I visited a supplier that equips greenhouses, parks and nurseries with monitoring gear. It wants a tracked inspection robot with a camera, to run with its own route software. Growers lack people for night rounds and for looking at every row. The robot films by day and night, lets staff speak and listen, and reports smoke.

- Ground: wet gravel, soil and paved paths. It climbs 30° and drives down 20°. It passes over 50 mm hoses lying between the tracks, and rides over 15 mm stones without a jolt to the picture.
- Speed: at least 0.7 m/s on level paths.
- Endurance: 5 h at an average of 200 W, from 48 V.
- Weather: IP55. Rain on the camera window must be cleared without a person.
- Size: at most 750 mm wide, 850 mm long and 1 m high, whichever way the camera points. Mass under 90 kg.
- Camera: lens at least 650 mm above ground, with 1 kg of optics and light. It follows a point however often the robot turns, looks straight up and straight down, and returns to a stored view within 0.2°.
- Docking: the customer's docks have two sprung contacts, 66 mm apart and 193 mm above ground, on an arm 200 mm wide that reaches out 100 mm.
- Safety: an emergency stop on the robot that brings it to rest within 0.5 m on the level.
- Handling: one person lifts the tail onto a van ramp, pulling with up to 400 N.

They expect 100 a year. It's a middle-priced product: cost counts, but a robot stranded in a greenhouse costs them more. Their own mechanics will service it with ordinary tools.

We're a small sheet-metal and machining shop. There is no money for injection moulds, and two fitters will build each robot.

**Design reasoning**

**What the routes ask for**

I size the running gear at the 90 kg limit. Climbing 30° takes 90 × 9.81 × 0.5 = 441 N, and soft ground adds perhaps 75 N. At a sprocket radius of 54 mm to the belt's cords, that is 14 N m a side. Turning on the spot, with 391 mm of track on the ground, needs about 6 N m at a friction of 0.7. For kerbs and van ramps I take a 3 g shock.

**Getting the lens up without a tall hull**

The deck lies at 420 mm. A camera head bolted straight onto it would put the lens at about 590 mm, which misses 650. A taller hull would lift the deck and everything on it. Instead, a 170 mm square sheet-steel pedestal, 127 mm high, and a welded spacer bring the tilt axis to 750 mm. The pedestal also houses the loudspeaker and microphone. Under the deck, a channel 50 mm deep with two ribs ties the pedestal to the shell's sides. At full speed 25 track bars a second strike the ground. I estimate that the mast nods at 70 Hz, which has to be tested.

The battery is the heaviest single item at 11 kg. It lies low and right forward, against the head's weight on a climb.

**Sprung tracks on their own frames**

On rigid wheels, a 15 mm stone under the front wheel would move the lens by 750 × 15 / 391 = 29 mm. So three arms a side carry twin wheels on springs of 6 mm wire, about 84 N/mm, with oil dampers. The wheels can rise at least 19 mm.

Arms pivoted on the hull's wall would hang each wheel 68 mm out. A kerb that puts half of the 3 g load, 1324 N, on one wheel would bend a 12 mm pin at about 530 MPa, past its yield point. I put one 6.35 mm steel plate in the middle of each track instead, with an arm plate on each side of it, so the load is symmetrical. Four posts bolt this frame to the hull, and behind each post a channel rib leads the bending into a cross member. The belt's 46 mm lugs run in the 52 mm gap between the wheel halves.

The idler is set by two draw screws over 21 mm. It has no spring. With every arm on its stop the track goes slack by an estimated 18 mm, and the lugs need 27 mm to ride out.

**Two drives end to end across the hull**

Each motor and its 20:1 planetary reducer are 200 mm long together. The hull is 413.6 mm across, so the two sides fit end to end with 13.6 mm between them, and no bevel gears are needed.

A 400 W motor gives 1.27 × 20 × 0.92 = 23 N m at 150 rpm, against the 14 needed. Ten teeth of 34 mm pitch make 0.85 m/s. The spring brake holds 1.5 × 20 = 30 N m a side.

The sprocket could sit on the reducer's 14 mm shaft. But at the 44 N m peak the track pulls with about 1.3 kN, 68 mm from the reducer's face, which is 330 MPa in that shaft. So a hollow steel shaft runs in two 6005 bearings, 27 mm apart, in a turned housing. The outer one carries about 2.8 kN against a static rating near 6.5 kN.

**A camera that never unwinds**

Camera and lamp sit in separate pods on either side of a central box, both on the tilt axis. A 1.5 kg lamp pod stacked 110 mm above the axis would load the tilt with up to 1.6 N m more as it tips over.

A cable loop would have to be unwound, so a twelve-way slip ring hangs in the hollow pan spindle. Pan and tilt each have a drive of the same kind: stepper, toothed belt, worm and 60-tooth bronze wheel. It gives 0.15 × 60 × 0.39 = 3.5 N m. One kilogram at the front plate, 82 mm ahead of the axis, asks 0.8. A belt reduction alone would need a brake or standing current, while the worm's 4° lead locks itself. Its bracket slides, so backlash can be set to 0.025 mm, or 0.05° at the wheel.

The wiper's blade presses with 1 N at 45 mm. Even at a friction of 1 that is 0.045 N m, and its gearmotor gives 0.2.

**Making a hundred a year without moulds**

Hull, shell, frames and arms are laser-cut steel, folded or welded where needed, and powder coated. Bends keep one inner radius per piece. Wheels, idlers and sprockets are machined from PA6. In the wheels the bearings sit between a shoulder and a circlip, and in the idlers they are clamped on the axle, because nylon lets a press fit go when warm or wet.

The head's box could be milled from solid, but that block weighs 7.7 kg. A sawn 6063 profile needs machining only at its ends, side faces and holes, and the pods are made the same way. The cost is two dies for about 12 m and 33 m a year, so a mill's minimum run may last for years. The head's base is sand cast in A356. Motors, reducers, dampers, tracks, battery, sensors and boxed electronics are bought.

**Power, docking and stopping**

The 48 V 30 Ah pack holds 1440 Wh, and the patrol uses 1000. Two nickelled brass plates, 40 × 37 mm, stand on the nose at the dock's spacing. The tracks reach 50 to 60 mm ahead of them, which the dock's arm allows. Blocking diodes keep the plates from being fed by the pack.

The stop button works through a safety relay. The driver ramps the tracks down over 0.8 s; after 1 s torque and contactor drop out and the brakes close.

**Leads**

No two kinds of plug mate, and the M8 signal plugs share one pinning, so that a swap harms nothing. The head's leads meet in one plug under the spindle. Pod leads run through the hollow tilt shaft and hang in slack loops. Leads to shell, panel and head have 300 mm to spare for lifting.

**Assembly and service**

The tail's sensors go on first, while there is room for their nuts. The fitters then bring complete track frames and drive cartridges to the hull from outside, bolt them on, and lay the tracks. Battery, straps and electronics tray follow. The dressed shell goes on with 22 screws, then the spacer and the finished head. The main fuse and the terminal block's fuses are reached through the service panel on the rear slope.

**Check against the brief**

- Climb 30°: torque met. Static tipping is near 38° before the springs sag, from an estimated mass centre 250 mm high. Grip on wet gravel is to be tested.
- Descend 20°: to be tested. Loss of supply locks the tracks at once, so the controller limits speed to 0.4 m/s from 5° to 20° and, above that, to 0.2 climbing and 0.1 backing down. Backing down 30° is delicate: locking at 0.2 m/s could lift the mass centre 2 mm, and about 3 tips the robot. At 0.1 m/s it can lift it 0.5 mm; this has to be tested with the springs sagging. At 10° and full speed, locking could lift it 37 mm, which is about what tips the robot there, so the 0.4 m/s limit begins at 5°, where tipping takes about 51. At 20° and 0.4 m/s the lift is 8 mm, against about 15.
- Speed: met on the level, 0.85 m/s.
- 5 h at 200 W, 48 V: met, using 69% of the pack.
- 50 mm hoses: met, with 82 mm standing and 60 with the springs shut. 15 mm stones: within the wheel travel, but a calm picture isn't shown. Taking up 15 mm needs about 260 N more at a front wheel, whose share of the weight is under 130, so the hull tips too. How far has to be worked out, and the springs softened if it jolts the lens; the picture is to be tested.
- Size: met. Width 656 mm; length 761 with the idler drawn forward; height 817, or 887 with the camera tilted down.
- Mass: 70 kg by estimate, though a tally of the pieces comes nearer 79. Both pass; to be weighed.
- Lens height: met, 750 mm looking level and about 675 looking straight down, less up to 21 with the springs shut.
- Camera: endless pan, 90° of tilt each way and 1 kg met. It keeps its aim only while the robot turns no faster than the head's 60° a second, so the controller caps turns at 40, which leaves the head 20 to catch up, and straight down it sees the robot's own deck. We must ask the buyer whether that view is enough. The 0.2° return is to be tested.
- Window wiping and IP55: to be tested.
- Docking: met. The plates are 66 mm apart and 193 above ground, the tracks use up to 60 of the arm's 100 mm reach, and its 200 mm width passes between them, where 445 are free.
- Stop: 0.85 × 0.8 / 2 = 0.34 m by calculation, to be tested. That leaves 0.16 m, or 0.19 s, for relay and driver to respond.
- Tail lift: not shown yet. By calculation it takes about 330 N at 70 kg and 370 at 79, too near 400 for an estimated mass centre. The pull has to be measured; if it is higher, the handle must move back. The handle sees 71 MPa at 400 N; the shell's sheet round its feet is to be tested.
- Night light, speech and smoke alarm: fitted, to be tested.
- Ordinary tools: missed in two places. The nut on the pan spindle and the dampers' spring collars need a hook spanner, so we pack hook spanners with each robot, which the buyer has yet to accept. Round nuts on the idler's axle would need a pin spanner as well, so it has M8 hexagon flange nuts.
- Price: not costed. It and the two fitters' hours for a hundred a year must be worked out before release.
- Route software: a navigation computer is fitted; the customer's software is to be tried on it.
- Stranding: open. Without supply the brakes stay locked, and a hand release isn't in the model yet; one must be added.

Another weakness remains. The pedestal hides about 70° behind the lidar, so the camera has to watch when the robot reverses. Someone standing there could be run into, so two ultrasonic sensors like the nose's sit on the tail and stop the robot. The motors leave them room only low down, 98 mm above ground. Their cover behind both tracks has to be tested, and so do false echoes from the ground.

We won't release the robot until its brakes have a hand release, its price and hours are worked out, and the tail sensors and the lower speeds downhill are tested.

design.py (build123d, millimetres) builds the pieces and their assembly, and ends with product, the parts list, where each made piece names the folder of its shop programs. Its other words: bodies: what moves as one, the first standing still; joins: how the copies of a body hold; joints: a tree, each at 0 in the pose drawn; stops: copies that meet at the end of a range; loops: pins that close a linkage; couples: gears, screws, belts and cables; rolls: how it runs on the floor; springs: their two ends; cables: drawn only; order: each copy with the way it comes from, and how far; show: about six seconds of the product at work; along: threaded on before the wire is fixed; yearly: how many are made in a year; spec: the ratings, loads, sizes and flows of such a product; drives: what moves each axis; tools: tool points with their payload. Part 1 of 5:

FILE: design.py
"""Tracked inspection robot with a pan-tilt camera head. The nose points to -y; +x is the robot's left."""
import math

from build123d import *


PITCH = {2: 0.4, 3: 0.5, 4: 0.7, 5: 0.8, 6: 1, 8: 1.25, 12: 1.75, 25: 1.5}  # ISO 261 threads
CLEAR = {2: 2.4, 3: 3.4, 4: 4.5, 5: 5.5, 6: 6.6, 8: 9}  # ISO 273 medium clearance holes
GAUGE_16, GAUGE_14, GAUGE_13, GAUGE_11, GAUGE_10 = 1.52, 1.9, 2.28, 3.04, 3.42  # stock sheet
SLIP, TIGHT = 0.02, 0.03  # off a shaft that slides in, and onto one that is pressed in
CLINCH = {4: (5.4, 7.9, 2), 6: (8.7, 11, 4)}  # self-clinching nuts: hole, across, high
WELD_NUT = (10.5, 14, 5.6)  # DIN 929 M8: hole, across flats, height above its pilot
RIVET_NUT = {3: (5, 7, 10), 4: (6, 9, 13)}  # closed blind rivet nuts as set: hole, head, length
STANDOFF, STANDOFF_H = {3: 4.2, 4: 7.1}, 10  # self-clinching standoffs and their holes
FOAM_T, SEAL_T = 1.5, 1  # foam gaskets as cut, and the gap that a nut's head or a shim leaves them
SQUEEZE = 0.8  # solid rubber is fitted at this share of its thickness
LEAD_IN, RING_LEAD_IN = 0.5, 1  # chamfers on seats, and on those that an O-ring enters


def circle_of(diameter, count, start=0):
    """Evenly spaced places on a circle."""
    return [tuple(Vector(diameter / 2, 0).rotate(Axis.Z, start + 360 * k / count))[:2] for k in range(count)]


# Shell and hull
SHELL_W, SEAM_Z, DECK_Z = 420, 231, 420
NOSE_Y, DECK_FRONT, DECK_REAR, SHELL_REAR = -325, -205, 135, 288
SHELL_T, SHELL_BEND, SHELL_HOLE, SEAL_W = GAUGE_16, 2, 5, 15
SHELL_LINE = [(NOSE_Y, SEAM_Z), (DECK_FRONT, DECK_Z), (DECK_REAR, DECK_Z), (SHELL_REAR, SEAM_Z)]
FRONT_SLOPE = math.atan2(DECK_Z - SEAM_Z, DECK_FRONT - NOSE_Y)
REAR_SLOPE = math.atan2(DECK_Z - SEAM_Z, SHELL_REAR - DECK_REAR)
SCREW_RISE = 7  # of the shell's screws above its foot
END_SCREWS = [(89 * k, SCREW_RISE) for k in range(-2, 3)]
SIDE_SCREWS = [(-300 + 111 * k, SEAM_Z + SCREW_RISE) for k in range(6)]
TRAY_T, SIDE_T, HULL_BEND, LIP = GAUGE_16, GAUGE_11, 2.5, 27
CHIN_Z, FLOOR_FRONT, FLOOR_Z, TAIL_Y = 146, -255, 82, 346  # floor and tail
SIDE_GAP = 1.7  # the shell's skirts pass the nuts' heads with 0.7 to spare and bear on foam; their screws then draw them onto the nuts
SIDE_SEAL, SIDE_SEAL_WEDGE = (2.5, 18), (0.8, 5)  # thick, high; the tip and the height of its lead-in
HULL_X = SHELL_W / 2 - SHELL_T - SIDE_GAP
HULL_IN = HULL_X - SIDE_T
FLOOR_TOP = FLOOR_Z + TRAY_T
MEMBER_Y, MEMBER_W, MEMBER_H, MEMBER_T = (-203, -120, 58, 205), 36, 20, GAUGE_14  # a cross member and two ribs tie each pair of track-frame posts together
MEMBER_TOP = FLOOR_TOP + MEMBER_H
POST_Z, RIB_W, RIB_DEPTH, RIB_OVER = 160, 32, 20, 22  # a rib ends so far above its post
STIFFENER_HALF, STIFFENER_H, DECK_RIB_H = 80, 50, 35  # a box under the pedestal
DECK_HOLE, VENT_Z = 90, 120


def slope_plane(y, angle, way):
    """A sloping face of the shell seen from outside, with its origin in the middle of its foot; way is -1 for the front."""
    return Plane((0, y, SEAM_Z), (-way, 0, 0), (0, way * math.sin(angle), math.cos(angle)))


FRONT, REAR = slope_plane(NOSE_Y, FRONT_SLOPE, -1), slope_plane(SHELL_REAR, REAR_SLOPE, 1)
NOSE, TAIL, DECK = Plane((0, NOSE_Y, 0), (1, 0, 0), (0, -1, 0)), Plane((0, TAIL_Y, 0), (-1, 0, 0), (0, 1, 0)), Plane.XY.offset(DECK_Z)
FRONT_LIP, REAR_LIP = FRONT.offset(-SHELL_T - SEAL_T), REAR.offset(-SHELL_T - SEAL_T)
HULL_LINE = [
    tuple(FRONT_LIP.from_local_coords((0, LIP)))[1:],
    (NOSE_Y, FRONT_LIP.origin.Z - (FRONT_LIP.origin.Y - NOSE_Y) * math.tan(FRONT_SLOPE)),
    (NOSE_Y, CHIN_Z), (FLOOR_FRONT, FLOOR_Z), (TAIL_Y, FLOOR_Z),
    (TAIL_Y, REAR_LIP.origin.Z - (TAIL_Y - REAR_LIP.origin.Y) * math.tan(REAR_SLOPE)),
    tuple(REAR_LIP.from_local_coords((0, LIP)))[1:],
]

# Fittings on the nose, the tail, the slopes and the deck
SONARS, SONAR_D, SONAR_THREAD = [(-157, 193), (157, 193)], 23, 18
TAIL_SONARS = [(-110, 98.5), (110, 98.5)]  # seen from behind; so low that they pass under the motors' cut corners
CONTACTS = [(-33, 193), (33, 193)]
HOLDER, CONTACT, CONTACT_R = (64, 58, 12), (40, 37, 6), 2.5
BEZEL_T, CONTACT_FLANGE, BEZEL_SCREWS = 4, (44, 41, 1), [(x, y) for x in (-26, 26) for y in (-9, 9)]
CONTACT_Z, CONTACT_BOSS, TERMINAL_SPACER = SEAL_T + HOLDER[2] + 1 - CONTACT[2], 10, (13, 5)  # the boss reaches back to the nose
HOLDER_SCREWS = [(x, y) for x in (-27, 27) for y in (-24, 24)]
DETECTOR_AT, DETECTOR_D, RIM_D, RIM_TAIL = (0, 117), 98, (104, 126), 8
RIM_SCREWS = circle_of(sum(RIM_D) / 2, 4)[:3]
LIDAR_AT, LIDAR_W, LIDAR_H = (0, -168), 65, 60
LIDAR_PLUG_L, FERRULE = 53, (10.5, 9)  # a bright ferrule ends the plug's sleeve
LIDAR_SCREWS = [(x, y) for x in (-24, 24) for y in (-18, 18)]  # Livox Mid-360 pattern
DOMES, DOME_D, DOME_H = [(-148, -54), (148, -54)], 100, 28
WHIPS, WHIP_H = [(-73, -65), (34, -71)], 88
HANDLE_AT, HANDLE_W, HANDLE_H, HANDLE_R, HANDLE_D = 158, 280, 47, 32, 15.875
HANDLE_PAD = 60
HANDLE_FEET = [(-HANDLE_W / 2, HANDLE_AT), (HANDLE_W / 2, HANDLE_AT)]
HATCH_AT, HATCH, HATCH_RIM = (0, 82), (180, 80), 16  # the service panel on the rear slope
HATCH_SCREWS = [(i * (HATCH[0] + HATCH_RIM) / 2, k * (HATCH[1] + HATCH_RIM) / 2) for i in (-1, 0, 1) for k in (-1, 1)]
STOP_AT, SWITCH_AT, INLET_AT = (0, 0), (-55, 0), (55, 0)  # on that panel
STOP_HOLE, SWITCH_HOLE, INLET_HOLE = 22.3, 22.3, 20.3  # IEC 60947-5-1 and GX20 panel holes

# Pedestal and spacer
MAST_Y, PEDESTAL_W, PEDESTAL_R, PEDESTAL_H, PEDESTAL_T = 40, 170, 18, 127, GAUGE_16
MAST_BOLTS = [(x, y) for x in (-69, 69) for y in (-69, 69)]
MAST_PLATE_T, PEDESTAL_HOLE, SPACER_HOLE = GAUGE_10, 120, 116
SPEAKER_Z, GRILLE_HOLE, GRILLE = 69, 3, [(0, 1), (7, 7), (14, 14), (20, 14), (26.5, 14)]  # radius and holes of each ring
MICROPHONE, MICROPHONE_HOLE = (9.7, 5), 3  # across and thick; it hears through the left wall, level with the speaker
ENTRY_Z, ENTRY_HOLE, GROMMET_D = 14, 17, 19  # the lidar's plug is pushed out through the bare hole, and the slit grommet then closes round the leads
ENTRY_ARCH_Z, ENTRY_R = 9, (17, 29)
ENTRY_SCREWS = [(x, y + ENTRY_ARCH_Z) for x, y in circle_of(sum(ENTRY_R), 4)[:3]]
ENTRY_LEADS = [((0, 0), 5.5), ((-3.2, -3.2), 2.5), ((3.2, -3.2), 2.5)]  # the lidar's and the whips' leads in the grommet
SPACER_GAP, DRUM_D, DRUM_WALL, POST_D, POST_PEG = 26, 127, 3, 12, 8
POSTS = [(x, y) for x in (-57, 57) for y in (-57, 57)]
SPACER_Z = DECK_Z + PEDESTAL_H
BASE_Z = SPACER_Z + 2 * MAST_PLATE_T + SPACER_GAP + SEAL_T
MAST_SHIM = (9, 15)

# Running gear; places are (y, z), and offsets are measured from the middle of a track
TRACK_X, TRACK_W, TRACK_BARS = 275, 100, 48
BELT_T, BAR_H, BAR_DIP, BAR_FOOT, BAR_TOP, BLOCK_W = 5, 10, 4, 25, 18, 18
BAR_ROUND, BELT_RIB, BELT_RIB_PITCH = 2.5, (1.4, 0.6), 2.7  # three fine ribs, so wide and so high, cross the belt between two bars
LUG_W, LUG_H, LUG_FOOT, LUG_FLANK, LUG_PLAY = 46, 12, 22, math.radians(20), 0.4  # a lug is driven on its flanks, and its round nose rolls into the gap
LUG_NOSE = (LUG_FOOT / 2 * math.cos(LUG_FLANK) - LUG_H * math.sin(LUG_FLANK)) / (1 - math.sin(LUG_FLANK))
WHEEL_D, ROLLER_D, IDLER_D, SPROCKET_D = 85, 73, 88, 103
WHEEL_IN, WHEEL_W, WHEEL_DOTS, WHEEL_DOT_R = 26, 19, 14, 28
WHEEL_OUT = WHEEL_IN + WHEEL_W
AXLE_D, AXLE_COLLAR, WHEEL_BEARING = 12, 16, (12, 32, 10)  # 6201
FRAME_T, ARM_T, ARM_IN, ARM_PLAY = 6.35, 4.76, 20.5, 0.35
ARM_OUT = ARM_IN + ARM_T
SLEEVE_L = (WHEEL_OUT - ARM_OUT - WHEEL_BEARING[2]) / 2  # one on each side of a wheel's bearing
WHEEL_SHOULDER, NYLON_SEAT, CLIP_GROOVE = ARM_OUT + SLEEVE_L, WHEEL_BEARING[1] - 0.1, (33.7, 1.3)  # DIN 472 groove
CLIP_Z = WHEEL_SHOULDER + WHEEL_BEARING[2]
ARM_HEAD, ARM_EYE, ARM_TOE = 23, 11, 15  # radii round the pivot, the spring pin and the axle
HUB_D, HUB_PILOT, HUB_SCREW_R, BUSH = 40, 18, 16, (12, 14, 17, 20, 1)  # bush: bore, outside, length, flange, its thickness
BOSS_D, BOSS_L, BOSS_FLANGE, PIN_COLLAR = 20, 14, 24, (15, 1.5)  # a welded boss carries each pivot pin
HUB_IN = BOSS_L / 2 + ARM_PLAY + BUSH[4]
SPRING_PIN_D, BRIGHT_BAR = 8, 7.94  # 5/16 inch bar runs in the damper's eye
LONG_ARM, SHORT_ARM = {"axle": (108, -55.5), "pin": (57, -18)}, {"axle": (65, -60.5), "pin": (33, -24)}  # from the pivot
STATIONS = [((-250, 118), SHORT_ARM, -50), ((-105, 113), LONG_ARM, 15), ((98, 113), LONG_ARM, 8)]  # pivot, arm, the damper's lean toward the nose
# The arms stand as the robot's weight and 250 N of track tension hold them: the draw screws are set until the front damper's eyes are 92 apart.
# The idler has no spring. The track stays tight up to 2.4 g; with all arms on their stops it is 18 slack, and its lugs need 27 to ride out of the sprocket.
DAMPER_L, DAMPER_D, DAMPER_STROKE, PISTON, CLEVIS_OUT = 92, 22, (-4, 10), (-39, -33), 9.4
SPRING_D, SPRING_WIRE, SPRING_COILS, SPRING_L, SPRING_FREE, SPRING_TOP = 40, 6, 4, 54, 59, 22  # 84 N/mm
SPRING_GUIDE = SPRING_D - 2 * SPRING_WIRE - 1
WINDOW_W, WINDOW_TOP = 54, 12.5  # room for the spring as its damper swings
FRAME_POSTS, FRAME_POST_D, FRAME_POST_FOOT = [(y, POST_Z) for y in MEMBER_Y], 20, (30, 5)  # the foot is as wide as the rib behind it
FRAME_POST_L = TRACK_X - FRAME_T / 2 - HULL_X
IDLER_AT, IDLER_W, IDLER_TRAVEL = (-330, 164), 62, (-10, 11)
IDLER_FLOAT = 0.5  # between each bearing and its shoulder, so that the nylon can swell
CROSSBAR_Y, CROSSBAR_Z, CROSSBAR, CROSSBAR_SCREWS = -272, 147, (90, 44, 17), (9, 31)  # the screws stand above its lower edge
TONGUE_T, TONGUE_L = 12, 36  # the crossbar's tongue is bolted flat on the side frame
TONGUE_SCREWS = [(back, up) for back in (9, 28) for up in (10, 34)]
FRAME_NOSE = CROSSBAR_Y + CROSSBAR[2]
CHEEK_T, CHEEK_IN, CHEEK_L, CHEEK_H = 7.94, IDLER_W / 2 + SLEEVE_L, 84, 40  # a spanner goes between a draw screw and the idler
CHEEK_X = CHEEK_IN + CHEEK_T / 2
AXLE_NUT, DRAW_COLLAR, AXLE_RELIEF = (17.9, 8, 13), (7.8, 3), 2  # across, thick, and the nut's flats


def damper_point(station, across, down):
    """A place beside a damper, measured from its upper eye."""
    (y, z), arm, lean = station
    s, c = math.sin(math.radians(lean)), math.cos(math.radians(lean))
    return y + arm["pin"][0] - (DAMPER_L - down) * s + across * c, z + arm["pin"][1] + (DAMPER_L - down) * c + across * s


AXLES = [(y + arm["axle"][0], z + arm["axle"][1]) for (y, z), arm, _ in STATIONS]
EYES = [damper_point(station, 0, 0) for station in STATIONS]

# Track drive
DRIVE_AT, SPROCKET_W, SPROCKET_TEETH, SPROCKET_PCD, SPROCKET_PILOT, TOOTH_ROUND = (295, 131), 36, 10, 60, 30, 1.5
MOTOR_W, MOTOR_PILOT, MOTOR_PCD, MOTOR_SHAFT, KEY = 60, 50, 70, 14, (5, 25)  # 60 mm servo flange, DIN 6885 key
REDUCER_L, MOTOR_L, DRIVE_RATIO = 72, 128, 20
DRIVE_BEARING, DRIVE_SEAL = (25, 47, 12), (30, 42, 7)  # 6005, DIN 3760
HOUSING_D, HOUSING_T, HOUSING_NOSE, HOUSING_L, HOUSING_RECESS, DRIVE_SPACER_L = 98, 10, 59, 54, 5, 15
DRIVE_BOLTS = [(x, y) for x in (-39, 39) for y in (-17, 17)]
SHAFT_FLANGE_D, SHAFT_FLANGE_T, SHAFT_PILOT_L, SHAFT_NOTCH, KEYWAY_L, SHAFT_RELIEF = 72, 8, 4, 7, 36, 19.5
CORD, HOUSING_GROOVE, GROOVE_W = 2, (66, 66, 6), 2.38  # O-ring cord; the middle line of its groove round the hull's opening
SPROCKET_IN, SPROCKET_SUNK = TRACK_X - SPROCKET_W / 2 - HULL_X, 14  # the shaft's flange is sunk in it, so that the outer bearing stands near the track
SPROCKET_SEAT = SPROCKET_IN + SPROCKET_SUNK

# Battery and electronics
BATTERY, BATTERY_Y = (300, 220, 130), -160  # right forward, against the head's weight on a climb
STOP_W, STOP_H, STOP_T = 40, 25, GAUGE_13
PAD_T, PAD_GAP, PAD_X = 5, 3.6, 95
STRAP_Y, STRAP_T, STRAP_FOOT, STRAP_BOLT_X = MEMBER_Y[:3], GAUGE_11, 29, 172  # the first two straps hold the battery, and the last two carry the shelf
BATTERY_Z = MEMBER_TOP + STOP_T
STRAP_TOP = BATTERY_Z + BATTERY[2] + PAD_GAP + STRAP_T
MOUNT_X, MOUNT_H = 135, 15
MOUNTS = [(x, y) for x in (-MOUNT_X, MOUNT_X) for y in STRAP_Y[1:]]
SHELF_W, SHELF_Y, SHELF_T, SHELF_RIM = 370, (-225, 135), GAUGE_13, 18
SHELF_Z = STRAP_TOP + MOUNT_H + SHELF_T
UNIT_EAR = 3  # thickness of the boxed units' mounting ears
DRIVER_AT, DRIVER = (0, 131), (190, 100, 36)
PLUGS = {  # no two kinds mate. The nose's section (one size: round), its length, and the grip's length
    "Power plug": ((10, 21), 12, 18), "Charge plug": ((8, 15.5), 8, 16), "Branch plug": ((5, 10), 6, 12), "Pole plug": ((10,), 10, 22),
    "Computer plug": ((5.4, 9.6), 9, 12), "Supply plug": ((6.9, 8.3), 7, 12), "Coil plug": ((4.8, 12.3), 6, 10), "Ethernet plug": ((8, 11.7), 12, 16),
    "Motor plug": ((17,), 8, 36), "Encoder plug": ((12,), 8, 30), "Plug": ((7,), 6, 16), "Antenna plug": ((6,), 5, 16),
    "Head plug": ((9,), 10, 36), "Camera plug": ((4.5,), 4, 10), "Pod plug": ((3.5,), 4, 10), "Safety plug": ((5.8, 17.4), 6, 10),
}
PLUG_WALL, SOCKET_RISE, FINGER_GAP = 1.5, 4, 10
UNITS = {  # place, size, the face that has its sockets, and the plug that each takes
    "Motor driver": (DRIVER_AT, DRIVER, "top", {
        "left motor": "Motor plug", "left encoder": "Encoder plug", "stop": "Safety plug", "supply": "Power plug", "precharge": "Branch plug", "bus": "Plug",
        "right encoder": "Encoder plug", "right motor": "Motor plug"}),
    "Computer": ((-30, -160), (140, 110, 55), "back", {
        "supply": "Computer plug", "sound": "Plug", "bus": "Plug", "head": "Ethernet plug", "lidar": "Ethernet plug", "receiver": "Plug", "router": "Ethernet plug"}),
    "Router": ((110, -188), (90, 60, 26), "back", {"data": "Ethernet plug", "supply": "Supply plug", "right": "Antenna plug", "left": "Antenna plug"}),
    "Satellite receiver": ((115, -85), (80, 60, 25), "back", {"supply": "Computer plug", "data": "Plug", "right": "Antenna plug", "left": "Antenna plug"}),
    "Amplifier": ((-140, -75), (60, 50, 22), "back", {"supply": "Supply plug", "speaker": "Plug", "sound": "Plug"}),
    "Converter 24 V": ((-75, 59), (80, 74, 32), "top", {"computer": "Computer plug", "lidar": "Computer plug", "receiver": "Computer plug", "in": "Branch plug"}),
    "Converter 12 V": ((30, 59), (74, 74, 32), "top", {"amplifier": "Supply plug", "board": "Supply plug", "in": "Branch plug", "router": "Supply plug"}),
    "Safety relay": ((127, 10), (90, 52, 30), "top", {"board": "Safety plug", "driver": "Safety plug", "button": "Safety plug"}),
    "Contactor": ((130, 96), (60, 44, 44), "top", {"coil": "Coil plug", "in": "Pole plug", "out": "Pole plug"}),
    "Fuse holder": ((55, 115), (40, 24, 22), "top", {"out": "Pole plug", "in": "Pole plug"}),  # this and the next lie behind the service panel
    "Terminal block": ((-45, 115), (104, 28, 26), "top", {"precharge": "Branch plug", "24 V": "Branch plug", "12 V": "Branch plug", "out": "Power plug", "in": "Power plug"}),
}
MAIN_BOARD_AT, MAIN_BOARD, BOARD_T = (-12, -22), (160, 80), 1.6
MAIN_BOARD_Z = SHELF_Z - SHELF_T + STANDOFF_H
MAIN_BOARD_HOLES = [(x, y) for x in (-75, 75) for y in (-35, 35)]
MAIN_BOARD_PLUGS = {
    "precharge": (-63, 34), "supply": (-41, 32), "head": (-20, 34), "stop": (-2, 34), "coil": (13, 34), "driver": (27, 34), "battery": (61, 32),
    "right sonar": (-42, -34), "detector": (-27, -34), "computer": (-13, -34), "left sonar": (1, -34), "dock": (36, -32), "inlet": (60, -32),
    "right tail sonar": (-70, 0), "left tail sonar": (70, 0),
}

# Head
PAN, TILT, WIPER_PARK, WIPER_SWEEP = -2.5, -3, 138, 96
BASE_W, BASE_R, BASE_T, BASE_BODY, BASE_BULGE, BASE_H, BASE_WALL = 160, 12, 9, (138, 104), 10, 67, 5
BASE_NECK, BASE_TOP, BASE_CEILING, BASE_SEAT, BASE_DRAFT, BASE_STOCK = 100, 74, 59, 65, 2, 2
BOX_FRONT, BOX_SIDE, BOX_WALL, BOX_SIDE_WALL = (63, 75), (77, 38), 4, 8  # two corners of its eight
BOX_PORTS = [(x, y) for x in (-56, 56) for y in (-67, 67)]
BLANKS = [(x, 4) for x in (-49, 49)]  # two blanking screws in the floor's front edge
SCALLOP_D, SCALLOP_H, BREATHER_Z = 8, 7, 689  # the lid's screws stand in open scallops; a breather on the left
FLOOR_UNDER, BOX_FLOOR_T, BOX_H, BOX_SEAL_T, LID_H, LID_R, LID_WALL = 658, 13, 124, 1 * SQUEEZE, 20, 6, 4
BOX_Z = FLOOR_UNDER + BOX_FLOOR_T + BOX_SEAL_T
LID_Z = BOX_Z + BOX_H + BOX_SEAL_T
TILT_Z, POD_X, LAMP_SETBACK = 750, 131, 11
POD_R, POD_W, POD_UNDER, POD_WALL, POD_SIDE_WALL = 58, 96, 50, 3, 6
POD_AHEAD, POD_BEHIND, POD_SEAL_T, POD_FRONT_T, POD_BACK_T = 70, 94, 2 * SQUEEZE, 10, 7
POD_PORTS = [(x, y) for x in (-42, 42) for y in (-27, 27)]
SHADE_R, SHADE_T, SHADE_HALF, SHADE_PEAK, SHADE_SHOULDER, SHADE_TAIL, SHADE_SCREWS = 61, GAUGE_16, 51, 84, 74, 111, (30, -61)
WINDOW_Y, CAMERA_GLASS, LAMP_FACE, GLASS_T = 3, 59, 67, 3
WIPER_Y, WIPER_HUB, WIPER_ARM, WIPER_BLADE, WIPER_KNUCKLE = -40, 14, 42, (20, 70), (20, 10)
WIPER_H, WIPER_T, BLADE_H = 11, 3, 5  # the arm's outer face and the blade's back stand so high over the window
LEAF_W, LEAF_T, LEAF_BEND, LEAF_FREE = 6, 0.3, 1.5, 6  # a leaf under the arm, bent so many degrees further, presses the blade on with 1 N
LEAF_SCREWS, BLADE_SCREWS = [(11.5, 0), (16.5, 0)], [(sum(WIPER_BLADE) / 2 + x, 0) for x in (-2.5, 2.5)]
WIPER_PIN, WIPER_PIN_R, WIPER_PIN_SUNK = (2, 8), 6.2, 4.5  # a flat on the hub meets it at both ends of the sweep
WIPER_FLAT = WIPER_PIN_R * math.cos(math.radians(WIPER_SWEEP / 2)) - WIPER_PIN[0] / 2
LENS_D, LENS_H, LENS_PITCH, LAMP_GLASS_T = 19.5, 15.5, 21.5, 2
LENSES = [(0, 0)] + [(x, y) for y, x in circle_of(2 * LENS_PITCH, 6)]

# Inside the head
HEAD_BEARING, WORM_BEARING = (25, 37, 7), (8, 19, 6)  # 6805, 698
HEAD_SEAT = HEAD_BEARING[1] - 0.02  # N7
HEAD_SEAL, BEARING_SUNK, RUN_GAP = (30, 37, 4), 4.5, 1  # a greased lip seal lies outside each outer bearing, and a flange runs over it
BEARING_WALL, BOX_STOCK = 13, 1  # the box's sides are thickened and faced
WAVE, WAVE_H, WAVE_FREE, WAVES = (25.2, 29.6, 0.4), 1.5, 2.5, 4  # the tilt bearings' wave washer presses with 100 N, and takes up 0.4 of scatter either way
PAN_NUT, PAN_RELIEF = (38, 32, 7), (22.7, 2.5)  # DIN 981 KM5: across, its face, thick; the root and the width of its thread's run-out
PAN_SHIM = (25.2, 28.5, 0.5)  # picked so that the tight nut preloads the pan bearings by 0.02
SPINDLE_FLANGE, SPINDLE_BORE, SPINDLE_PCD, PAN_BOSS, PAN_BOSS_H = 60, 13, 36, 46, 16
TRUNNION_D, TRUNNION_PILOT, TRUNNION_SPIGOT, TRUNNION_BORE = 68, 24, 18, 8
TRUNNION_SCREWS = [(y, z) for _, y in POD_PORTS[:2] for z in (-9, 9)]  # they enter a pod where its screw ports thicken the wall
SPINDLE_TAP, TRUNNION_TAP = 7.5, 6.5  # the threads for their flange screws are blind, so that none leads water past the seals
SPINDLE_RING, SPINDLE_GROOVE = (57, 1.5), (57.6, 2, 4)  # the O-ring round the spindle's flange; its groove's root and both walls
BOX_SUNK = 5.2  # counterbores for an M4 cap screw and its bonded washer
PILOT_L, PILOT_RING, PILOT_GROOVE = 5.5, (21, 1.5), (21.6, 2)  # the pilot in a pod's wall, its O-ring and groove
GEAR_MODULE, GEAR_TEETH, GEAR_W, GEAR_HUB, GEAR_HUB_L, GEAR_RISE, BACKLASH = 1, 60, 10, 36, 12, 22, 0.08
WORM_D, WORM_L, WORM_CENTRES = 14, 24, 37  # as set, with 0.025 of backlash
WORM_TIP, WORM_ROOT = 0.7, 1.55  # above and below its pitch line: room to feed it in as the wheel wears
WORM_HELIX = math.asin(GEAR_MODULE / WORM_D)
WORM_LEAD = math.pi * GEAR_MODULE / math.cos(WORM_HELIX)
CROSS_SCREW_Z, CROSS_SLOT = GEAR_W / 2 + GEAR_HUB_L / 2, 1.2  # the screw passes a slot, so that it finds its thread wherever the bearings leave the wheel
BRACKET, BRACKET_GAP, BRACKET_BASE, BRACKET_SCREWS = (60, 26, 35), 44, 8, (-17, 17)
DOWEL, BRACKET_DOWELS, BRACKET_SLIDE = (4, 20), (-8, 8), 1  # the bracket slides on them toward the wheel, as far as two set screws let it
NUT_TRAP_W, NUT_TRAP_DEEP, NUT_TRAP_END = 7.2, 2, -2.5  # a groove, open at the bracket's back, holds each M4 nut by its flats
WORM_SHIM = (13, 19, 0.5)  # picked to leave the worm under 0.03 of end float
TILT_STOP, STOP_PIN_D, STOP_PIN_R, WHEEL_PIN_L, WALL_PIN_L = 93, 5, 24, 20, 24  # a pin in the wheel meets two in the wall, 3 degrees past the working range
WALL_PINS = [tuple(Vector(0, -STOP_PIN_R).rotate(Axis.Z, way * (TILT_STOP + 2 * math.degrees(math.asin(STOP_PIN_D / 2 / STOP_PIN_R)))))[:2] for way in (-1, 1)]
PLATE_SCREWS = [(x, y) for x in (-9.5, 9.5) for y in (-9.5, 9.5)]
STEPPER_W, STEPPER_L, STEPPER_PILOT, STEPPER_TAP = 42.3, 40, 22, 4.5  # NEMA 17
STEPPER_SCREWS = [(x, y) for x in (-15.5, 15.5) for y in (-15.5, 15.5)]
PULLEY_TEETH, BELT_TEETH, BELT_PITCH = 20, 67, 2  # GT2
BELT_CENTRES = (BELT_TEETH - PULLEY_TEETH) * BELT_PITCH / 2
HOME_R, HOME_SENSOR, HOME_EAR, HOME_SCREWS = 28, (14, 8, 6), 2, [(-10, 0), (10, 0)]  # a flat Hall switch on each worm bracket
MAGNET_AT = (25, 0)  # it meets the tilt's switch at the upper end of the range, so that home always lies one way
SLIP_RING_SCREWS, HEAD_SOCKET_L = [(0, -9.5), (0, 9.5)], 20
HEAD_BOARD_AT, HEAD_BOARD, HEAD_BOARD_RISE = (-4, -44), (88, 47), 40
HEAD_BOARD_HOLES = [(x, y) for x in (-39, 39) for y in (-18.5, 18.5)]
HEAD_BOARD_PLUGS = {
    "tilt motor": (-20, 19), "link": (4, 19), "pan motor": (26, 19),
    "wiper": (-26.5, -19), "camera": (-10, -19), "lamp": (3, -19), "pan home": (14, -19), "tilt home": (27, -19),
}
LEAD_HOLE_X, LEAD_HOLE, LAMP_PADS = -40, 13, (-29, 0)  # where the pods' leads enter the tilt shaft, and end on the lamp board
LAMP_BOARD, LAMP_RISE, THERMAL_PAD, LAMP_SCREWS = 66, 7.9, 0.5, [(x, y) for x in (-26, 26) for y in (-26, 26)]
HEAT_PLATE, LAMP_POSTS, LAMP_POST_D, LED_DRIVER = (66, 88), [(x, y) for x in (-14, 14) for y in (-39, 39)], 10, (30, 20, 10)
LAMP_POST_L = LAMP_RISE + BOARD_T + THERMAL_PAD
ZOOM, ZOOM_SCREWS = (50, 56, 90), (-30, -75)
SLED_W, SLED_L, SLED_T, SLED_DROP, SLED_SCREWS = 56, 95, GAUGE_13, 20, [(-19, -39), (19, -39)]
SLED_Y = WINDOW_Y - ZOOM[1] / 2
POD_IN = POD_X - POD_W / 2
WALL_IN = BOX_SIDE[0] - BOX_SIDE_WALL
TILT_GEAR_X, PAN_GEAR_Z = BOX_SIDE[0] - BEARING_WALL - GEAR_RISE, FLOOR_UNDER + BOX_FLOOR_T + GEAR_RISE
SPINDLE_Z, PAN_SPACER_L = BASE_Z + BASE_SEAT, BOX_FLOOR_T + PAN_BOSS_H - BEARING_SUNK - 2 * HEAD_BEARING[2] - PAN_SHIM[2]
SPINDLE_END = PAN_GEAR_Z + GEAR_W / 2 + GEAR_HUB_L + PAN_NUT[2]

UP = (Align.CENTER, Align.CENTER, Align.MIN)
DOWN = (Align.CENTER, Align.CENTER, Align.MAX)


# Sketches and features that many pieces share


def moved(spots, by):
    return [(x + by[0], y + by[1]) for x, y in spots]


def half_section(*corners):
    """The sketch to revolve about Z, from corners (diameter, z) or (diameter, z, chamfer)."""
    points = []
    for before, corner, after in zip(corners[-1:] + corners, corners, corners[1:] + corners[:1]):
        here = Vector(corner[0] / 2, corner[1])
        points += [here + (Vector(n[0] / 2, n[1]) - here).normalized() * corner[2] for n in (before, after)] if len(corner) > 2 else [here]
    with BuildSketch(Plane.XZ) as section:
        Polygon(*points, align=None)
    return section.sketch


def beside(line, distance):
    """The polyline that runs at a distance to the left of another."""
    ways = [(Vector(b) - Vector(a)).normalized() for a, b in zip(line, line[1:])]
    lefts = [Vector(-w.Y, w.X) for w in ways]
    return [tuple(Vector(p) + (a + b) * (distance / (1 + a.dot(b))))[:2] for p, a, b in zip(line, lefts[:1] + lefts, lefts + lefts[-1:])]


def bent_section(plane, line, thickness, radius):
    """The section of a folded sheet that lies to the left of a polyline, with the same inner radius in each bend."""
    turns = [(Vector(b) - Vector(a)).cross(Vector(c) - Vector(b)).Z > 0 for a, b, c in zip(line, line[1:], line[2:])]
    other = beside(line, thickness)
    with BuildSketch(plane) as section:
        Polygon(*line, *other[::-1], align=None)
        for left, *corners in zip(turns, line[1:], other[1:]):
            for corner, outer in zip(corners, (left, not left)):
                fillet(section.vertices().sort_by_distance((*corner, 0))[0], radius + thickness * outer)
    return section.sketch


def holes(plane, spots, diameter, depth):
    """Holes from a plane down into the piece."""
    with Locations(*[plane.location * Pos(x, y) for x, y in spots]):
        Cylinder(diameter / 2, depth, align=DOWN, mode=Mode.SUBTRACT)


def seats(plane, spots, diameter, depth, lead_in=LEAD_IN):
    """Holes with a chamfered mouth."""
    holes(plane, spots, diameter, depth)
    with Locations(*[plane.location * Pos(x, y) for x, y in spots]):
        Cone(diameter / 2, diameter / 2 + lead_in, lead_in, align=DOWN, mode=Mode.SUBTRACT)


def tapped(plane, spots, size, depth):
    """Blind threads, with the tap drill's hole beyond them."""
    holes(plane, spots, size, depth)
    holes(plane, spots, round(size - PITCH[size], 1), depth + 2.5 * PITCH[size])


def top(z):
    return Plane.XY.offset(z)


def under(z):
    return Plane((0, 0, z), (1, 0, 0), (0, 0, -1))


# Hull


def make_hull_tray():
    """Nose, floor and tail in one folded strip; its two lips carry the shell."""
    with BuildPart() as tray:
        extrude(bent_section(Plane.YZ, HULL_LINE, TRAY_T, HULL_BEND), HULL_IN, both=True)
        for lip in (FRONT_LIP, REAR_LIP):
            holes(lip, END_SCREWS, RIVET_NUT[4][0], TRAY_T)
        holes(NOSE, SONARS, SONAR_THREAD + 0.3, TRAY_T)
        holes(NOSE, CONTACTS, 20, TRAY_T)
        for contact in CONTACTS:
            holes(NOSE, moved(HOLDER_SCREWS, contact), RIVET_NUT[3][0], TRAY_T)
        holes(TAIL, [(0, VENT_Z)], 12.3, TRAY_T)
        holes(TAIL, TAIL_SONARS, SONAR_THREAD + 0.3, TRAY_T)
        holes(top(FLOOR_TOP), moved(ears(DRIVER), DRIVER_AT), STANDOFF[4], TRAY_T)
    return tray.part


def make_hull_side():
    with BuildPart() as side:
        with BuildSketch() as outline:
            Polygon(*HULL_LINE, align=None)
            fillet(outline.vertices().sort_by(Axis.Y)[:-2], HULL_BEND + TRAY_T)
            with Locations(DRIVE_AT):
                RectangleRounded(MOTOR_W + 1, MOTOR_W + 1, 3, mode=Mode.SUBTRACT)  # the drive goes in from outside
        extrude(amount=SIDE_T)
        holes(top(SIDE_T), SIDE_SCREWS, RIVET_NUT[4][0], SIDE_T)
        holes(top(SIDE_T), moved(DRIVE_BOLTS, DRIVE_AT), CLINCH[6][0], SIDE_T)
        holes(top(SIDE_T), FRAME_POSTS, CLEAR[8], SIDE_T)
    return side.part


MEMBER_LINE = [(MEMBER_W / 2, 0), (MEMBER_W / 2, MEMBER_H), (-MEMBER_W / 2, MEMBER_H), (-MEMBER_W / 2, 0)]


def make_cross_member():
    """A channel across the floor"""
    with BuildPart() as member:
        extrude(bent_section(Plane.YZ, MEMBER_LINE, MEMBER_T, HULL_BEND), HULL_IN, both=True)
        holes(top(MEMBER_H), [(-STRAP_BOLT_X, 0), (STRAP_BOLT_X, 0)], CLINCH[6][0], MEMBER_T)
    return member.part


RIB_LINE = [(-RIB_DEPTH, -RIB_W / 2), (0, -RIB_W / 2), (0, RIB_W / 2), (-RIB_DEPTH, RIB_W / 2)]


def make_hull_rib():
    """A channel with its back on the hull's side; it takes a post's moment down into a cross member. Its origin lies on the post's axis"""
    with BuildPart() as rib:
        extrude(bent_section(top(MEMBER_TOP - POST_Z), RIB_LINE, SIDE_T, SIDE_T), POST_Z - MEMBER_TOP + RIB_OVER, dir=(0, 0, 1))
        holes(Plane.YZ, [(0, 0)], CLEAR[8], SIDE_T)
    return rib.part


STOP_Y = BATTERY[1] / 2 + 0.5 + STOP_T
STOP_LINE = [(-STOP_Y, STOP_H), (-STOP_Y, 0), (STOP_Y, 0), (STOP_Y, STOP_H)]


def make_battery_stop():
    """A rail under the battery, turned up before and behind it"""
    with BuildPart() as stop:
        extrude(bent_section(Plane.YZ, STOP_LINE, STOP_T, HULL_BEND), STOP_W / 2, both=True)
    return stop.part


SIDE_SEAL_LINE = [(0, 0), (SIDE_SEAL[0], 0), (SIDE_SEAL[0], SIDE_SEAL[1] - SIDE_SEAL_WEDGE[1]), (SIDE_SEAL_WEDGE[0], SIDE_SEAL[1]), (0, SIDE_SEAL[1])]


def make_side_seal():
    """A self-adhesive foam profile; its wedge leads the shell on and centres it, as the slopes do lengthwise"""
    with BuildPart() as seal:
        with BuildSketch(Plane.XZ):
            Polygon(*SIDE_SEAL_LINE, align=None)
        extrude(amount=TAIL_Y, both=True)
        with BuildSketch(Plane.YZ):
            Polygon(*moved(HULL_LINE, (0, -SEAM_Z)), align=None)
        extrude(amount=SIDE_SEAL[0], both=True, mode=Mode.INTERSECT)
        holes(Plane.YZ.offset(SIDE_SEAL[0]), moved(SIDE_SCREWS, (0, -SEAM_Z)), RIVET_NUT[4][1] + 0.2, SIDE_SEAL[0])
    return seal.part


def make_right_side_seal():
    return mirror(make_side_seal(), Plane.YZ)


def make_end_seal():
    with BuildPart() as seal:
        Box(2 * (HULL_X + SIDE_GAP), SEAL_W, FOAM_T, align=(Align.CENTER, Align.MIN, Align.MIN))
        holes(top(FOAM_T), END_SCREWS, RIVET_NUT[4][1] + 0.2, FOAM_T)
    return seal.part


def make_contact_seal():
    """Closes the nose's hole and hugs the plate's boss"""
    with BuildPart() as seal:
        with BuildSketch():
            RectangleRounded(*CONTACT[:2], CONTACT_R)
            Circle(CONTACT_BOSS / 2, mode=Mode.SUBTRACT)
        extrude(amount=FOAM_T)
    return seal.part


HOLDER_T = HOLDER[2] - BEZEL_T


def make_contact_holder():
    """Insulates a charging plate from the nose."""
    with BuildPart() as holder:
        with BuildSketch():
            RectangleRounded(*HOLDER[:2], 3)
        extrude(amount=HOLDER_T)
        with BuildSketch(top(HOLDER_T)):
            RectangleRounded(CONTACT_FLANGE[0] + 0.3, CONTACT_FLANGE[1] + 0.3, CONTACT_R + 0.15)
        extrude(amount=-CONTACT_FLANGE[2], mode=Mode.SUBTRACT)
        holes(top(HOLDER_T), HOLDER_SCREWS, CLEAR[3], HOLDER_T)
        holes(top(HOLDER_T), BEZEL_SCREWS, 2, HOLDER_T)
        holes(top(HOLDER_T), [(0, 0)], CONTACT_BOSS + 0.5, HOLDER_T)
    return holder.part


def make_contact_bezel():
    """Keeps a charging plate on its holder."""
    with BuildPart() as bezel:
        with BuildSketch():
            Rectangle(*HOLDER[:2])
            RectangleRounded(CONTACT[0] + 0.3, CONTACT[1] + 0.3, CONTACT_R + 0.15, mode=Mode.SUBTRACT)
            with Locations(*[(x + math.copysign(2, x), y + math.copysign(2, y)) for x, y in HOLDER_SCREWS]):  # notches for the holder's screws
                RectangleRounded(11, 11, 3.5, mode=Mode.SUBTRACT)
        extrude(amount=BEZEL_T)
        holes(top(BEZEL_T), BEZEL_SCREWS, CLEAR[2], BEZEL_T)
        holes(top(BEZEL_T), BEZEL_SCREWS, 4.3, BEZEL_T / 2)
    return bezel.part


def make_contact_plate():
    with BuildPart() as plate:
        with BuildSketch():
            RectangleRounded(*CONTACT[:2], CONTACT_R)
        extrude(amount=CONTACT[2])
        with BuildSketch():
            RectangleRounded(*CONTACT_FLANGE[:2], CONTACT_R)
        extrude(amount=CONTACT_FLANGE[2])
        Cylinder(CONTACT_BOSS / 2, CONTACT_Z, align=DOWN)  # the terminal is clamped on it, metal to metal
        tapped(under(-CONTACT_Z), [(0, 0)], 4, 8)
    return plate.part


# Shell


SHELL_INSIDE = beside(SHELL_LINE[::-1], SHELL_T)


def make_shell_top():
    """Front slope, deck and rear slope in one folded strip."""
    with BuildPart() as shell:
        extrude(bent_section(Plane.YZ, SHELL_LINE[::-1], SHELL_T, SHELL_BEND), SHELL_W / 2, both=True)
        for slope in (FRONT, REAR):
            holes(slope, END_SCREWS, SHELL_HOLE, SHELL_T)
        holes(FRONT, [DETECTOR_AT], DETECTOR_D + 1, SHELL_T)
        holes(FRONT, moved(RIM_SCREWS, DETECTOR_AT), CLEAR[3], SHELL_T)
        holes(DECK, moved(LIDAR_SCREWS, LIDAR_AT), CLEAR[3], SHELL_T)
        holes(DECK, DOMES, 12.5, SHELL_T)
        mast_holes(DECK, SHELL_T)
        holes(REAR, HANDLE_FEET, CLEAR[8], SHELL_T)
        with BuildSketch(REAR):  # a hand reaches the fuses through it
            with Locations(HATCH_AT):
                RectangleRounded(*HATCH, 8)
        extrude(amount=-SHELL_T, mode=Mode.SUBTRACT)
        holes(REAR, moved(HATCH_SCREWS, HATCH_AT), RIVET_NUT[4][0], SHELL_T)
    return shell.part


def hatch_cover(thickness, screw_hole):
    with BuildPart() as cover:
        with BuildSketch():
            RectangleRounded(HATCH[0] + 2 * HATCH_RIM, HATCH[1] + 2 * HATCH_RIM, HATCH_RIM / 2)
        extrude(amount=thickness)
        holes(top(thickness), HATCH_SCREWS, screw_hole, thickness)
    return cover.part


def make_service_panel():
    """Carries the stop button, the main switch and the charging socket"""
    with BuildPart() as panel:
        add(hatch_cover(GAUGE_14, SHELL_HOLE))
        for spot, size in ((STOP_AT, STOP_HOLE), (SWITCH_AT, SWITCH_HOLE), (INLET_AT, INLET_HOLE)):
            holes(top(GAUGE_14), [spot], size, GAUGE_14)
    return panel.part


def make_panel_seal():
    with BuildPart() as seal:
        add(hatch_cover(FOAM_T, RIVET_NUT[4][1] + 0.2))
        with BuildSketch():
            RectangleRounded(*HATCH, 8)
        extrude(amount=FOAM_T, mode=Mode.SUBTRACT)
    return seal.part


def mast_holes(plane, depth):
    holes(plane, [(0, MAST_Y)], DECK_HOLE, depth)
    holes(plane, moved(MAST_BOLTS, (0, MAST_Y)), CLEAR[6], depth)


def make_shell_side():
    with BuildPart() as side:
        with BuildSketch() as outline:
            feet = [(SHELL_REAR - SHELL_T / math.sin(REAR_SLOPE), SEAM_Z), (NOSE_Y + SHELL_T / math.sin(FRONT_SLOPE), SEAM_Z)]
            Polygon(feet[0], *SHELL_INSIDE[1:3], feet[1], align=None)
            fillet(outline.vertices().sort_by(Axis.Y)[-2:], SHELL_BEND)
        extrude(amount=SHELL_T)
        holes(top(SHELL_T), SIDE_SCREWS, SHELL_HOLE, SHELL_T)
    return side.part


STIFFENER_LINE = [(MAST_Y + way * STIFFENER_HALF, z) for way, z in ((1, -STIFFENER_H), (1, 0), (-1, 0), (-1, -STIFFENER_H))]


def make_deck_stiffener():
    """Its two webs stand just outside the pedestal's screws and are welded to the shell's sides; the mast then nods at about 70 Hz, far above the track bars' 25"""
    with BuildPart() as channel:
        extrude(bent_section(Plane.YZ, STIFFENER_LINE, SHELL_T, SHELL_BEND), SHELL_W / 2 - SHELL_T, both=True)
        mast_holes(top(0), SHELL_T)
    return channel.part


def make_deck_rib():
    """From web to web under each side of the pedestal"""
    with BuildPart() as rib:
        with BuildSketch() as outline:
            Rectangle(2 * (STIFFENER_HALF - SHELL_T), DECK_RIB_H, align=(Align.CENTER, Align.MAX))
            chamfer(outline.vertices().group_by(Axis.Y)[-1], SHELL_BEND + 1)
        extrude(amount=SHELL_T / 2, both=True)
    return rib.part


def make_detector_rim():
    with BuildPart() as rim:
        with BuildSketch():
            Circle(RIM_D[1] / 2)
            Circle(RIM_D[0] / 2, mode=Mode.SUBTRACT)
            with Locations((0, -RIM_TAIL)):
                Rectangle(RIM_D[1], RIM_D[1], align=(Align.CENTER, Align.MAX), mode=Mode.SUBTRACT)
        extrude(amount=GAUGE_11)
        holes(top(GAUGE_11), RIM_SCREWS, CLEAR[3], GAUGE_11)
    return rim.part


def make_detector_seal():
    """Between the detector's flange and the shell"""
    with BuildPart() as seal:
        add(make_ring(DETECTOR_D + 1, RIM_D[1], FOAM_T))
        holes(top(FOAM_T), RIM_SCREWS, CLEAR[3], FOAM_T)
    return seal.part


def make_handle_pad():
    """Spreads a handle foot's moment in the shell's thin sheet"""
    with BuildPart() as pad:
        with BuildSketch():
            RectangleRounded(HANDLE_PAD, HANDLE_PAD, 10)
            Circle(CLEAR[8] / 2, mode=Mode.SUBTRACT)
        extrude(amount=GAUGE_11)
    return pad.part


def make_handle():
    with BuildPart() as handle:
        with BuildLine(Plane.XZ):
            FilletPolyline((-HANDLE_W / 2, 0), (-HANDLE_W / 2, HANDLE_H), (HANDLE_W / 2, HANDLE_H), (HANDLE_W / 2, 0), radius=HANDLE_R)
        with BuildSketch():
            with Locations((-HANDLE_W / 2, 0)):
                Circle(HANDLE_D / 2)
        sweep()
        tapped(under(0), [(-HANDLE_W / 2, 0), (HANDLE_W / 2, 0)], 8, 13)
    return handle.part


# Pedestal and spacer


PEDESTAL_FACE = Plane((0, -PEDESTAL_W / 2, 0), (1, 0, 0), (0, -1, 0))
PEDESTAL_LEFT = Plane((PEDESTAL_W / 2, 0, 0), (0, 1, 0), (1, 0, 0))
PEDESTAL_LINE = [(x * PEDESTAL_W / 2, y * PEDESTAL_W / 2) for x, y in ((-0.002, 1), (-1, 1), (-1, -1), (1, -1), (1, 1), (0.002, 1))]


def make_pedestal():
    """One strip, rolled at its four corners and welded down the back."""
    with BuildPart() as pedestal:
        extrude(bent_section(Plane.XY, PEDESTAL_LINE, PEDESTAL_T, PEDESTAL_R - PEDESTAL_T), PEDESTAL_H)
        for radius, count in GRILLE:
            holes(PEDESTAL_FACE, moved(circle_of(2 * radius, count, 90), (0, SPEAKER_Z)), GRILLE_HOLE, PEDESTAL_T)
        holes(PEDESTAL_FACE, [(0, ENTRY_Z)], ENTRY_HOLE, PEDESTAL_T)
        holes(PEDESTAL_FACE, ENTRY_SCREWS, RIVET_NUT[3][0], PEDESTAL_T)
        holes(PEDESTAL_LEFT, [(0, SPEAKER_Z)], MICROPHONE_HOLE, PEDESTAL_T)
    return pedestal.part


def make_pedestal_end():
    """Welded into both ends of the pedestal from the inside, and sunk by a gasket's gap"""
    with BuildPart() as end:
        with BuildSketch():
            inside = PEDESTAL_W - 2 * PEDESTAL_T - 0.3
            RectangleRounded(inside, inside, PEDESTAL_R - PEDESTAL_T)
            Circle(PEDESTAL_HOLE / 2, mode=Mode.SUBTRACT)
        extrude(amount=MAST_PLATE_T)
        holes(top(MAST_PLATE_T), MAST_BOLTS, CLINCH[6][0], MAST_PLATE_T)
    return end.part


def make_mast_seal():
    """Under the pedestal, the spacer and the head; a shim in each corner takes the screw's force"""
    corner = MAST_SHIM[1] / 2 + 2.5
    with BuildPart() as seal:
        with BuildSketch():
            RectangleRounded(2 * (MAST_BOLTS[-1][0] + corner), 2 * (MAST_BOLTS[-1][1] + corner), corner)
            Circle(PEDESTAL_HOLE / 2 + 10, mode=Mode.SUBTRACT)
        extrude(amount=FOAM_T)
        holes(top(FOAM_T), MAST_BOLTS, MAST_SHIM[1] + 0.2, FOAM_T)
    return seal.part


def entry_shape(thickness, screw_hole):
    """An arch that is open at its foot, so that it goes on over the leads."""
    with BuildPart() as plate:
        with BuildSketch():
            with Locations((0, ENTRY_ARCH_Z)):
                Circle(ENTRY_R[1])
                Circle(ENTRY_R[0], mode=Mode.SUBTRACT)
            with Locations((0, 1)):
                Rectangle(3 * ENTRY_R[1], 2 * ENTRY_R[1], align=(Align.CENTER, Align.MAX), mode=Mode.SUBTRACT)
        extrude(amount=thickness)
        holes(top(thickness), ENTRY_SCREWS, screw_hole, thickness)
    return plate.part


def make_entry_plate():
    return entry_shape(GAUGE_16, CLEAR[3])


def make_entry_seal():
    return entry_shape(FOAM_T, RIVET_NUT[3][1] + 0.2)

def spacer_plate(bolt_hole):
    with BuildPart() as plate:
        with BuildSketch():
            RectangleRounded(PEDESTAL_W, PEDESTAL_W, PEDESTAL_R)
            Circle(SPACER_HOLE / 2, mode=Mode.SUBTRACT)
        extrude(amount=MAST_PLATE_T)
        holes(top(MAST_PLATE_T), POSTS, POST_PEG + 0.2, MAST_PLATE_T)
        holes(top(MAST_PLATE_T), MAST_BOLTS, bolt_hole, MAST_PLATE_T)
    return plate.part


def make_spacer_foot():
    return spacer_plate(CLEAR[6])


def make_spacer_top():
    """Takes four M8 nuts for the head; a key reaches the foot's screws through them."""
    return spacer_plate(WELD_NUT[0])


def make_spacer_drum():
    with BuildPart() as drum:
        Cylinder(DRUM_D / 2, SPACER_GAP, align=UP)
        holes(top(SPACER_GAP), [(0, 0)], DRUM_D - 2 * DRUM_WALL, SPACER_GAP)
    return drum.part


def make_spacer_post():
    peg = MAST_PLATE_T - 1
    with BuildPart() as post:
        revolve(half_section((0, -peg), (POST_PEG, -peg, 0.5), (POST_PEG, 0), (POST_D, 0), (POST_D, SPACER_GAP), (POST_PEG, SPACER_GAP), (POST_PEG, SPACER_GAP + peg, 0.5), (0, SPACER_GAP + peg)), Axis.Z)
    return post.part


# Battery straps and electronics shelf


def ears(size):
    """Where the two screws of a boxed unit stand."""
    return [(-size[0] / 2 - 6, 0), (size[0] / 2 + 6, 0)]


STRAP_X, STRAP_H = BATTERY[0] / 2 + 0.5 + STRAP_T, STRAP_TOP - MEMBER_TOP
STRAP_LINE = [(STRAP_X + STRAP_FOOT, STRAP_T), (STRAP_X, STRAP_T), (STRAP_X, STRAP_H), (-STRAP_X, STRAP_H), (-STRAP_X, STRAP_T), (-STRAP_X - STRAP_FOOT, STRAP_T)]
SHELF_LINE = [(SHELF_Y[1], -SHELF_RIM), (SHELF_Y[1], 0), (SHELF_Y[0], 0), (SHELF_Y[0], -SHELF_RIM)]


def make_battery_strap():
    with BuildPart() as strap:
        extrude(bent_section(Plane.XZ, STRAP_LINE, STRAP_T, STRAP_T), MEMBER_W / 2, both=True)
        holes(top(STRAP_T), [(-STRAP_BOLT_X, 0), (STRAP_BOLT_X, 0)], CLEAR[6], STRAP_T)
        holes(top(STRAP_H), [(-MOUNT_X, 0), (MOUNT_X, 0)], CLEAR[4], STRAP_T)
    return strap.part


def make_battery_pad():
    with BuildPart() as pad:
        Box(MEMBER_W, MEMBER_W, PAD_T, align=UP)
    return pad.part


def make_shelf():
    with BuildPart() as shelf:
        extrude(bent_section(Plane.YZ, SHELF_LINE, SHELF_T, HULL_BEND), SHELF_W / 2, both=True)
        holes(top(0), MOUNTS, CLEAR[5], SHELF_T)  # a size up on M4, as the studs stand on two folded straps
        for place, size, _, _ in list(UNITS.values())[1:]:
            holes(top(0), moved(ears(size), place), CLINCH[4][0], SHELF_T)
        holes(top(0), moved(MAIN_BOARD_HOLES, MAIN_BOARD_AT), STANDOFF[3], SHELF_T)
    return shelf.part


def bare_board(size, spots):
    with BuildPart() as board:
        with BuildSketch():
            RectangleRounded(*size, 2)
        extrude(amount=BOARD_T)
        holes(top(BOARD_T), spots, 3.2, BOARD_T)
    return board.part


def make_vehicle_board():
    return bare_board(MAIN_BOARD, MAIN_BOARD_HOLES)


# Side frame and suspension


def make_side_frame():
    """The upright plate in the middle of a track, with a window for each spring."""
    front, middle, rear = STATIONS
    half, chin = WINDOW_W / 2, front[0][0] - 18

    def window(station, first, last):
        return [damper_point(station, *p) for p in ((half, first), (half, WINDOW_TOP), (-half, WINDOW_TOP), (-half, last))]

    with BuildPart() as frame:
        with BuildSketch() as outline:
            Polygon((FRAME_NOSE, CROSSBAR_Z + CROSSBAR[1] + 3), (EYES[1][0], 201), (EYES[2][0], 202), (225, 183), (225, 146),
                    *window(rear, 48, 80), (112, 92), (20, 98), *window(middle, 84, 86), (-122, 94),
                    *window(front, 22, 78)[1:], (-244, 100), (chin, 100), (chin, 131), (FRAME_NOSE, CROSSBAR_Z - 3), align=None)
            fillet(outline.vertices(), 3)
        extrude(amount=FRAME_T / 2, both=True)
        seats(top(FRAME_T / 2), EYES, AXLE_D, FRAME_T)
        holes(top(FRAME_T / 2), [pivot for pivot, _, _ in STATIONS], BOSS_D + 0.2, FRAME_T)
        holes(top(FRAME_T / 2), FRAME_POSTS, 12.2, FRAME_T)
        holes(top(FRAME_T / 2), moved(TONGUE_SCREWS, (FRAME_NOSE, CROSSBAR_Z)), CLEAR[6], FRAME_T)
    return frame.part


def make_pivot_boss():
    """Welded through the side frame and reamed afterwards; it takes the arm's side moment"""
    half, collar = BOSS_L / 2, PIN_COLLAR[0] + 0.2
    with BuildPart() as boss:
        revolve(half_section(
            (collar, -half), (BOSS_FLANGE, -half, 0.5), (BOSS_FLANGE, -FRAME_T / 2), (BOSS_D, -FRAME_T / 2), (BOSS_D, half, 0.5),
            (AXLE_D, half), (AXLE_D, PIN_COLLAR[1] - half, LEAD_IN), (collar, PIN_COLLAR[1] - half)), Axis.Z)
    return boss.part


def make_frame_post():
    """Welded to the side frame, and bolted through the hull's side and its rib"""
    foot, thick = FRAME_POST_FOOT
    with BuildPart() as post:
        revolve(half_section(
            (0, 2 - FRAME_T), (12, 2 - FRAME_T, 0.5), (12, 0), (FRAME_POST_D, 0), (FRAME_POST_D, FRAME_POST_L - thick - (foot - FRAME_POST_D)),
            (foot, FRAME_POST_L - thick), (foot, FRAME_POST_L, 0.5), (0, FRAME_POST_L)), Axis.Z)
        tapped(top(FRAME_POST_L), [(0, 0)], 8, 20)
    return post.part


def hub_screws(arm):
    return circle_of(2 * HUB_SCREW_R, 2, math.degrees(math.atan2(*arm["axle"][::-1])) + 90)


def round_hull(circles):
    """The tight outline round circles (x, y, radius) that are listed anticlockwise."""
    normals = []
    for (x, y, r), (u, v, s) in zip(circles, circles[1:] + circles[:1]):
        normals.append(math.atan2(v - y, u - x) - math.acos((r - s) / math.hypot(u - x, v - y)))
    edges = []
    for k, (x, y, r) in enumerate(circles):
        first, (u, v, s) = normals[k - 1], circles[(k + 1) % len(circles)]
        turn = (normals[k] - first) % math.tau
        arc = [(x + r * math.cos(first + turn * f), y + r * math.sin(first + turn * f)) for f in (0, 0.5, 1)]
        edges += [Edge.make_three_point_arc(*arc), Edge.make_line(arc[2], (u + s * math.cos(normals[k]), v + s * math.sin(normals[k])))]
    return Wire(edges)


def arm_plate(arm):
    with BuildPart() as plate:
        with BuildSketch():
            add(Face(round_hull([(0, 0, ARM_HEAD), (*arm["axle"], ARM_TOE)])))
            with Locations(arm["pin"]):
                Circle(ARM_EYE)
        extrude(amount=ARM_T)
        holes(top(ARM_T), [(0, 0)], HUB_PILOT, ARM_T)
        holes(top(ARM_T), [arm["axle"]], AXLE_D, ARM_T)
        holes(top(ARM_T), [arm["pin"]], CLEAR[5], ARM_T)
        holes(top(ARM_T), hub_screws(arm), CLEAR[4], ARM_T)
    return plate.part


def make_long_arm():
    return arm_plate(LONG_ARM)


def make_short_arm():
    return arm_plate(SHORT_ARM)


def make_arm_hub():
    with BuildPart() as hub:
        pilot = HUB_PILOT - 0.05
        revolve(half_section((BUSH[1], HUB_IN, 0.5), (HUB_D, HUB_IN, 0.5), (HUB_D, ARM_IN), (pilot, ARM_IN), (pilot, ARM_OUT, 0.5), (BUSH[1], ARM_OUT)), Axis.Z)
        holes(top(ARM_IN), circle_of(2 * HUB_SCREW_R, 2), 4, ARM_IN - HUB_IN)
    return hub.part


def pressed_pin(half):
    """A pin that is pressed through the side frame; its ends are a running fit."""
    run, seat, land = AXLE_D - 0.04, AXLE_D + TIGHT, FRAME_T / 2
    return half_section((0, -half), (run, -half, 0.5), (run, -land - 0.2), (seat, -land), (seat, land), (run, land + 0.2), (run, half, 0.5), (0, half))


def make_pivot_pin():
    """Pressed into its boss as far as its collar."""
    half, land, run, seat, (collar, thick) = ARM_OUT + ARM_PLAY, BOSS_L / 2, AXLE_D - 0.04, AXLE_D + TIGHT, PIN_COLLAR
    with BuildPart() as pin:
        revolve(half_section(
            (0, -half), (run, -half, 0.5), (run, -land), (collar, -land), (collar, thick - land), (seat, thick - land), (seat, land - 0.2), (run, land), (run, half, 0.5), (0, half)), Axis.Z)
        for end in (top(half), under(-half)):
            tapped(end, [(0, 0)], 6, 12)
    return pin.part


def make_roller_axle():
    """Carries two roller halves and the upper end of a damper."""
    half = WHEEL_OUT + 0.1
    with BuildPart() as axle:
        revolve(pressed_pin(half), Axis.Z)
        for end in (top(half), under(-half)):
            tapped(end, [(0, 0)], 6, 12)
    return axle.part


def make_damper_pin():
    with BuildPart() as pin:
        revolve(pressed_pin(CLEVIS_OUT + 2), Axis.Z)
    return pin.part


def make_wheel_axle():
    half, seat = WHEEL_OUT - 0.3, AXLE_D - SLIP
    with BuildPart() as axle:
        revolve(half_section((0, -half), (seat, -half, 0.5), (seat, -ARM_IN), (AXLE_COLLAR, -ARM_IN), (AXLE_COLLAR, ARM_IN), (seat, ARM_IN), (seat, half, 0.5), (0, half)), Axis.Z)
        for end in (top(half), under(-half)):
            tapped(end, [(0, 0)], 6, 12)
    return axle.part
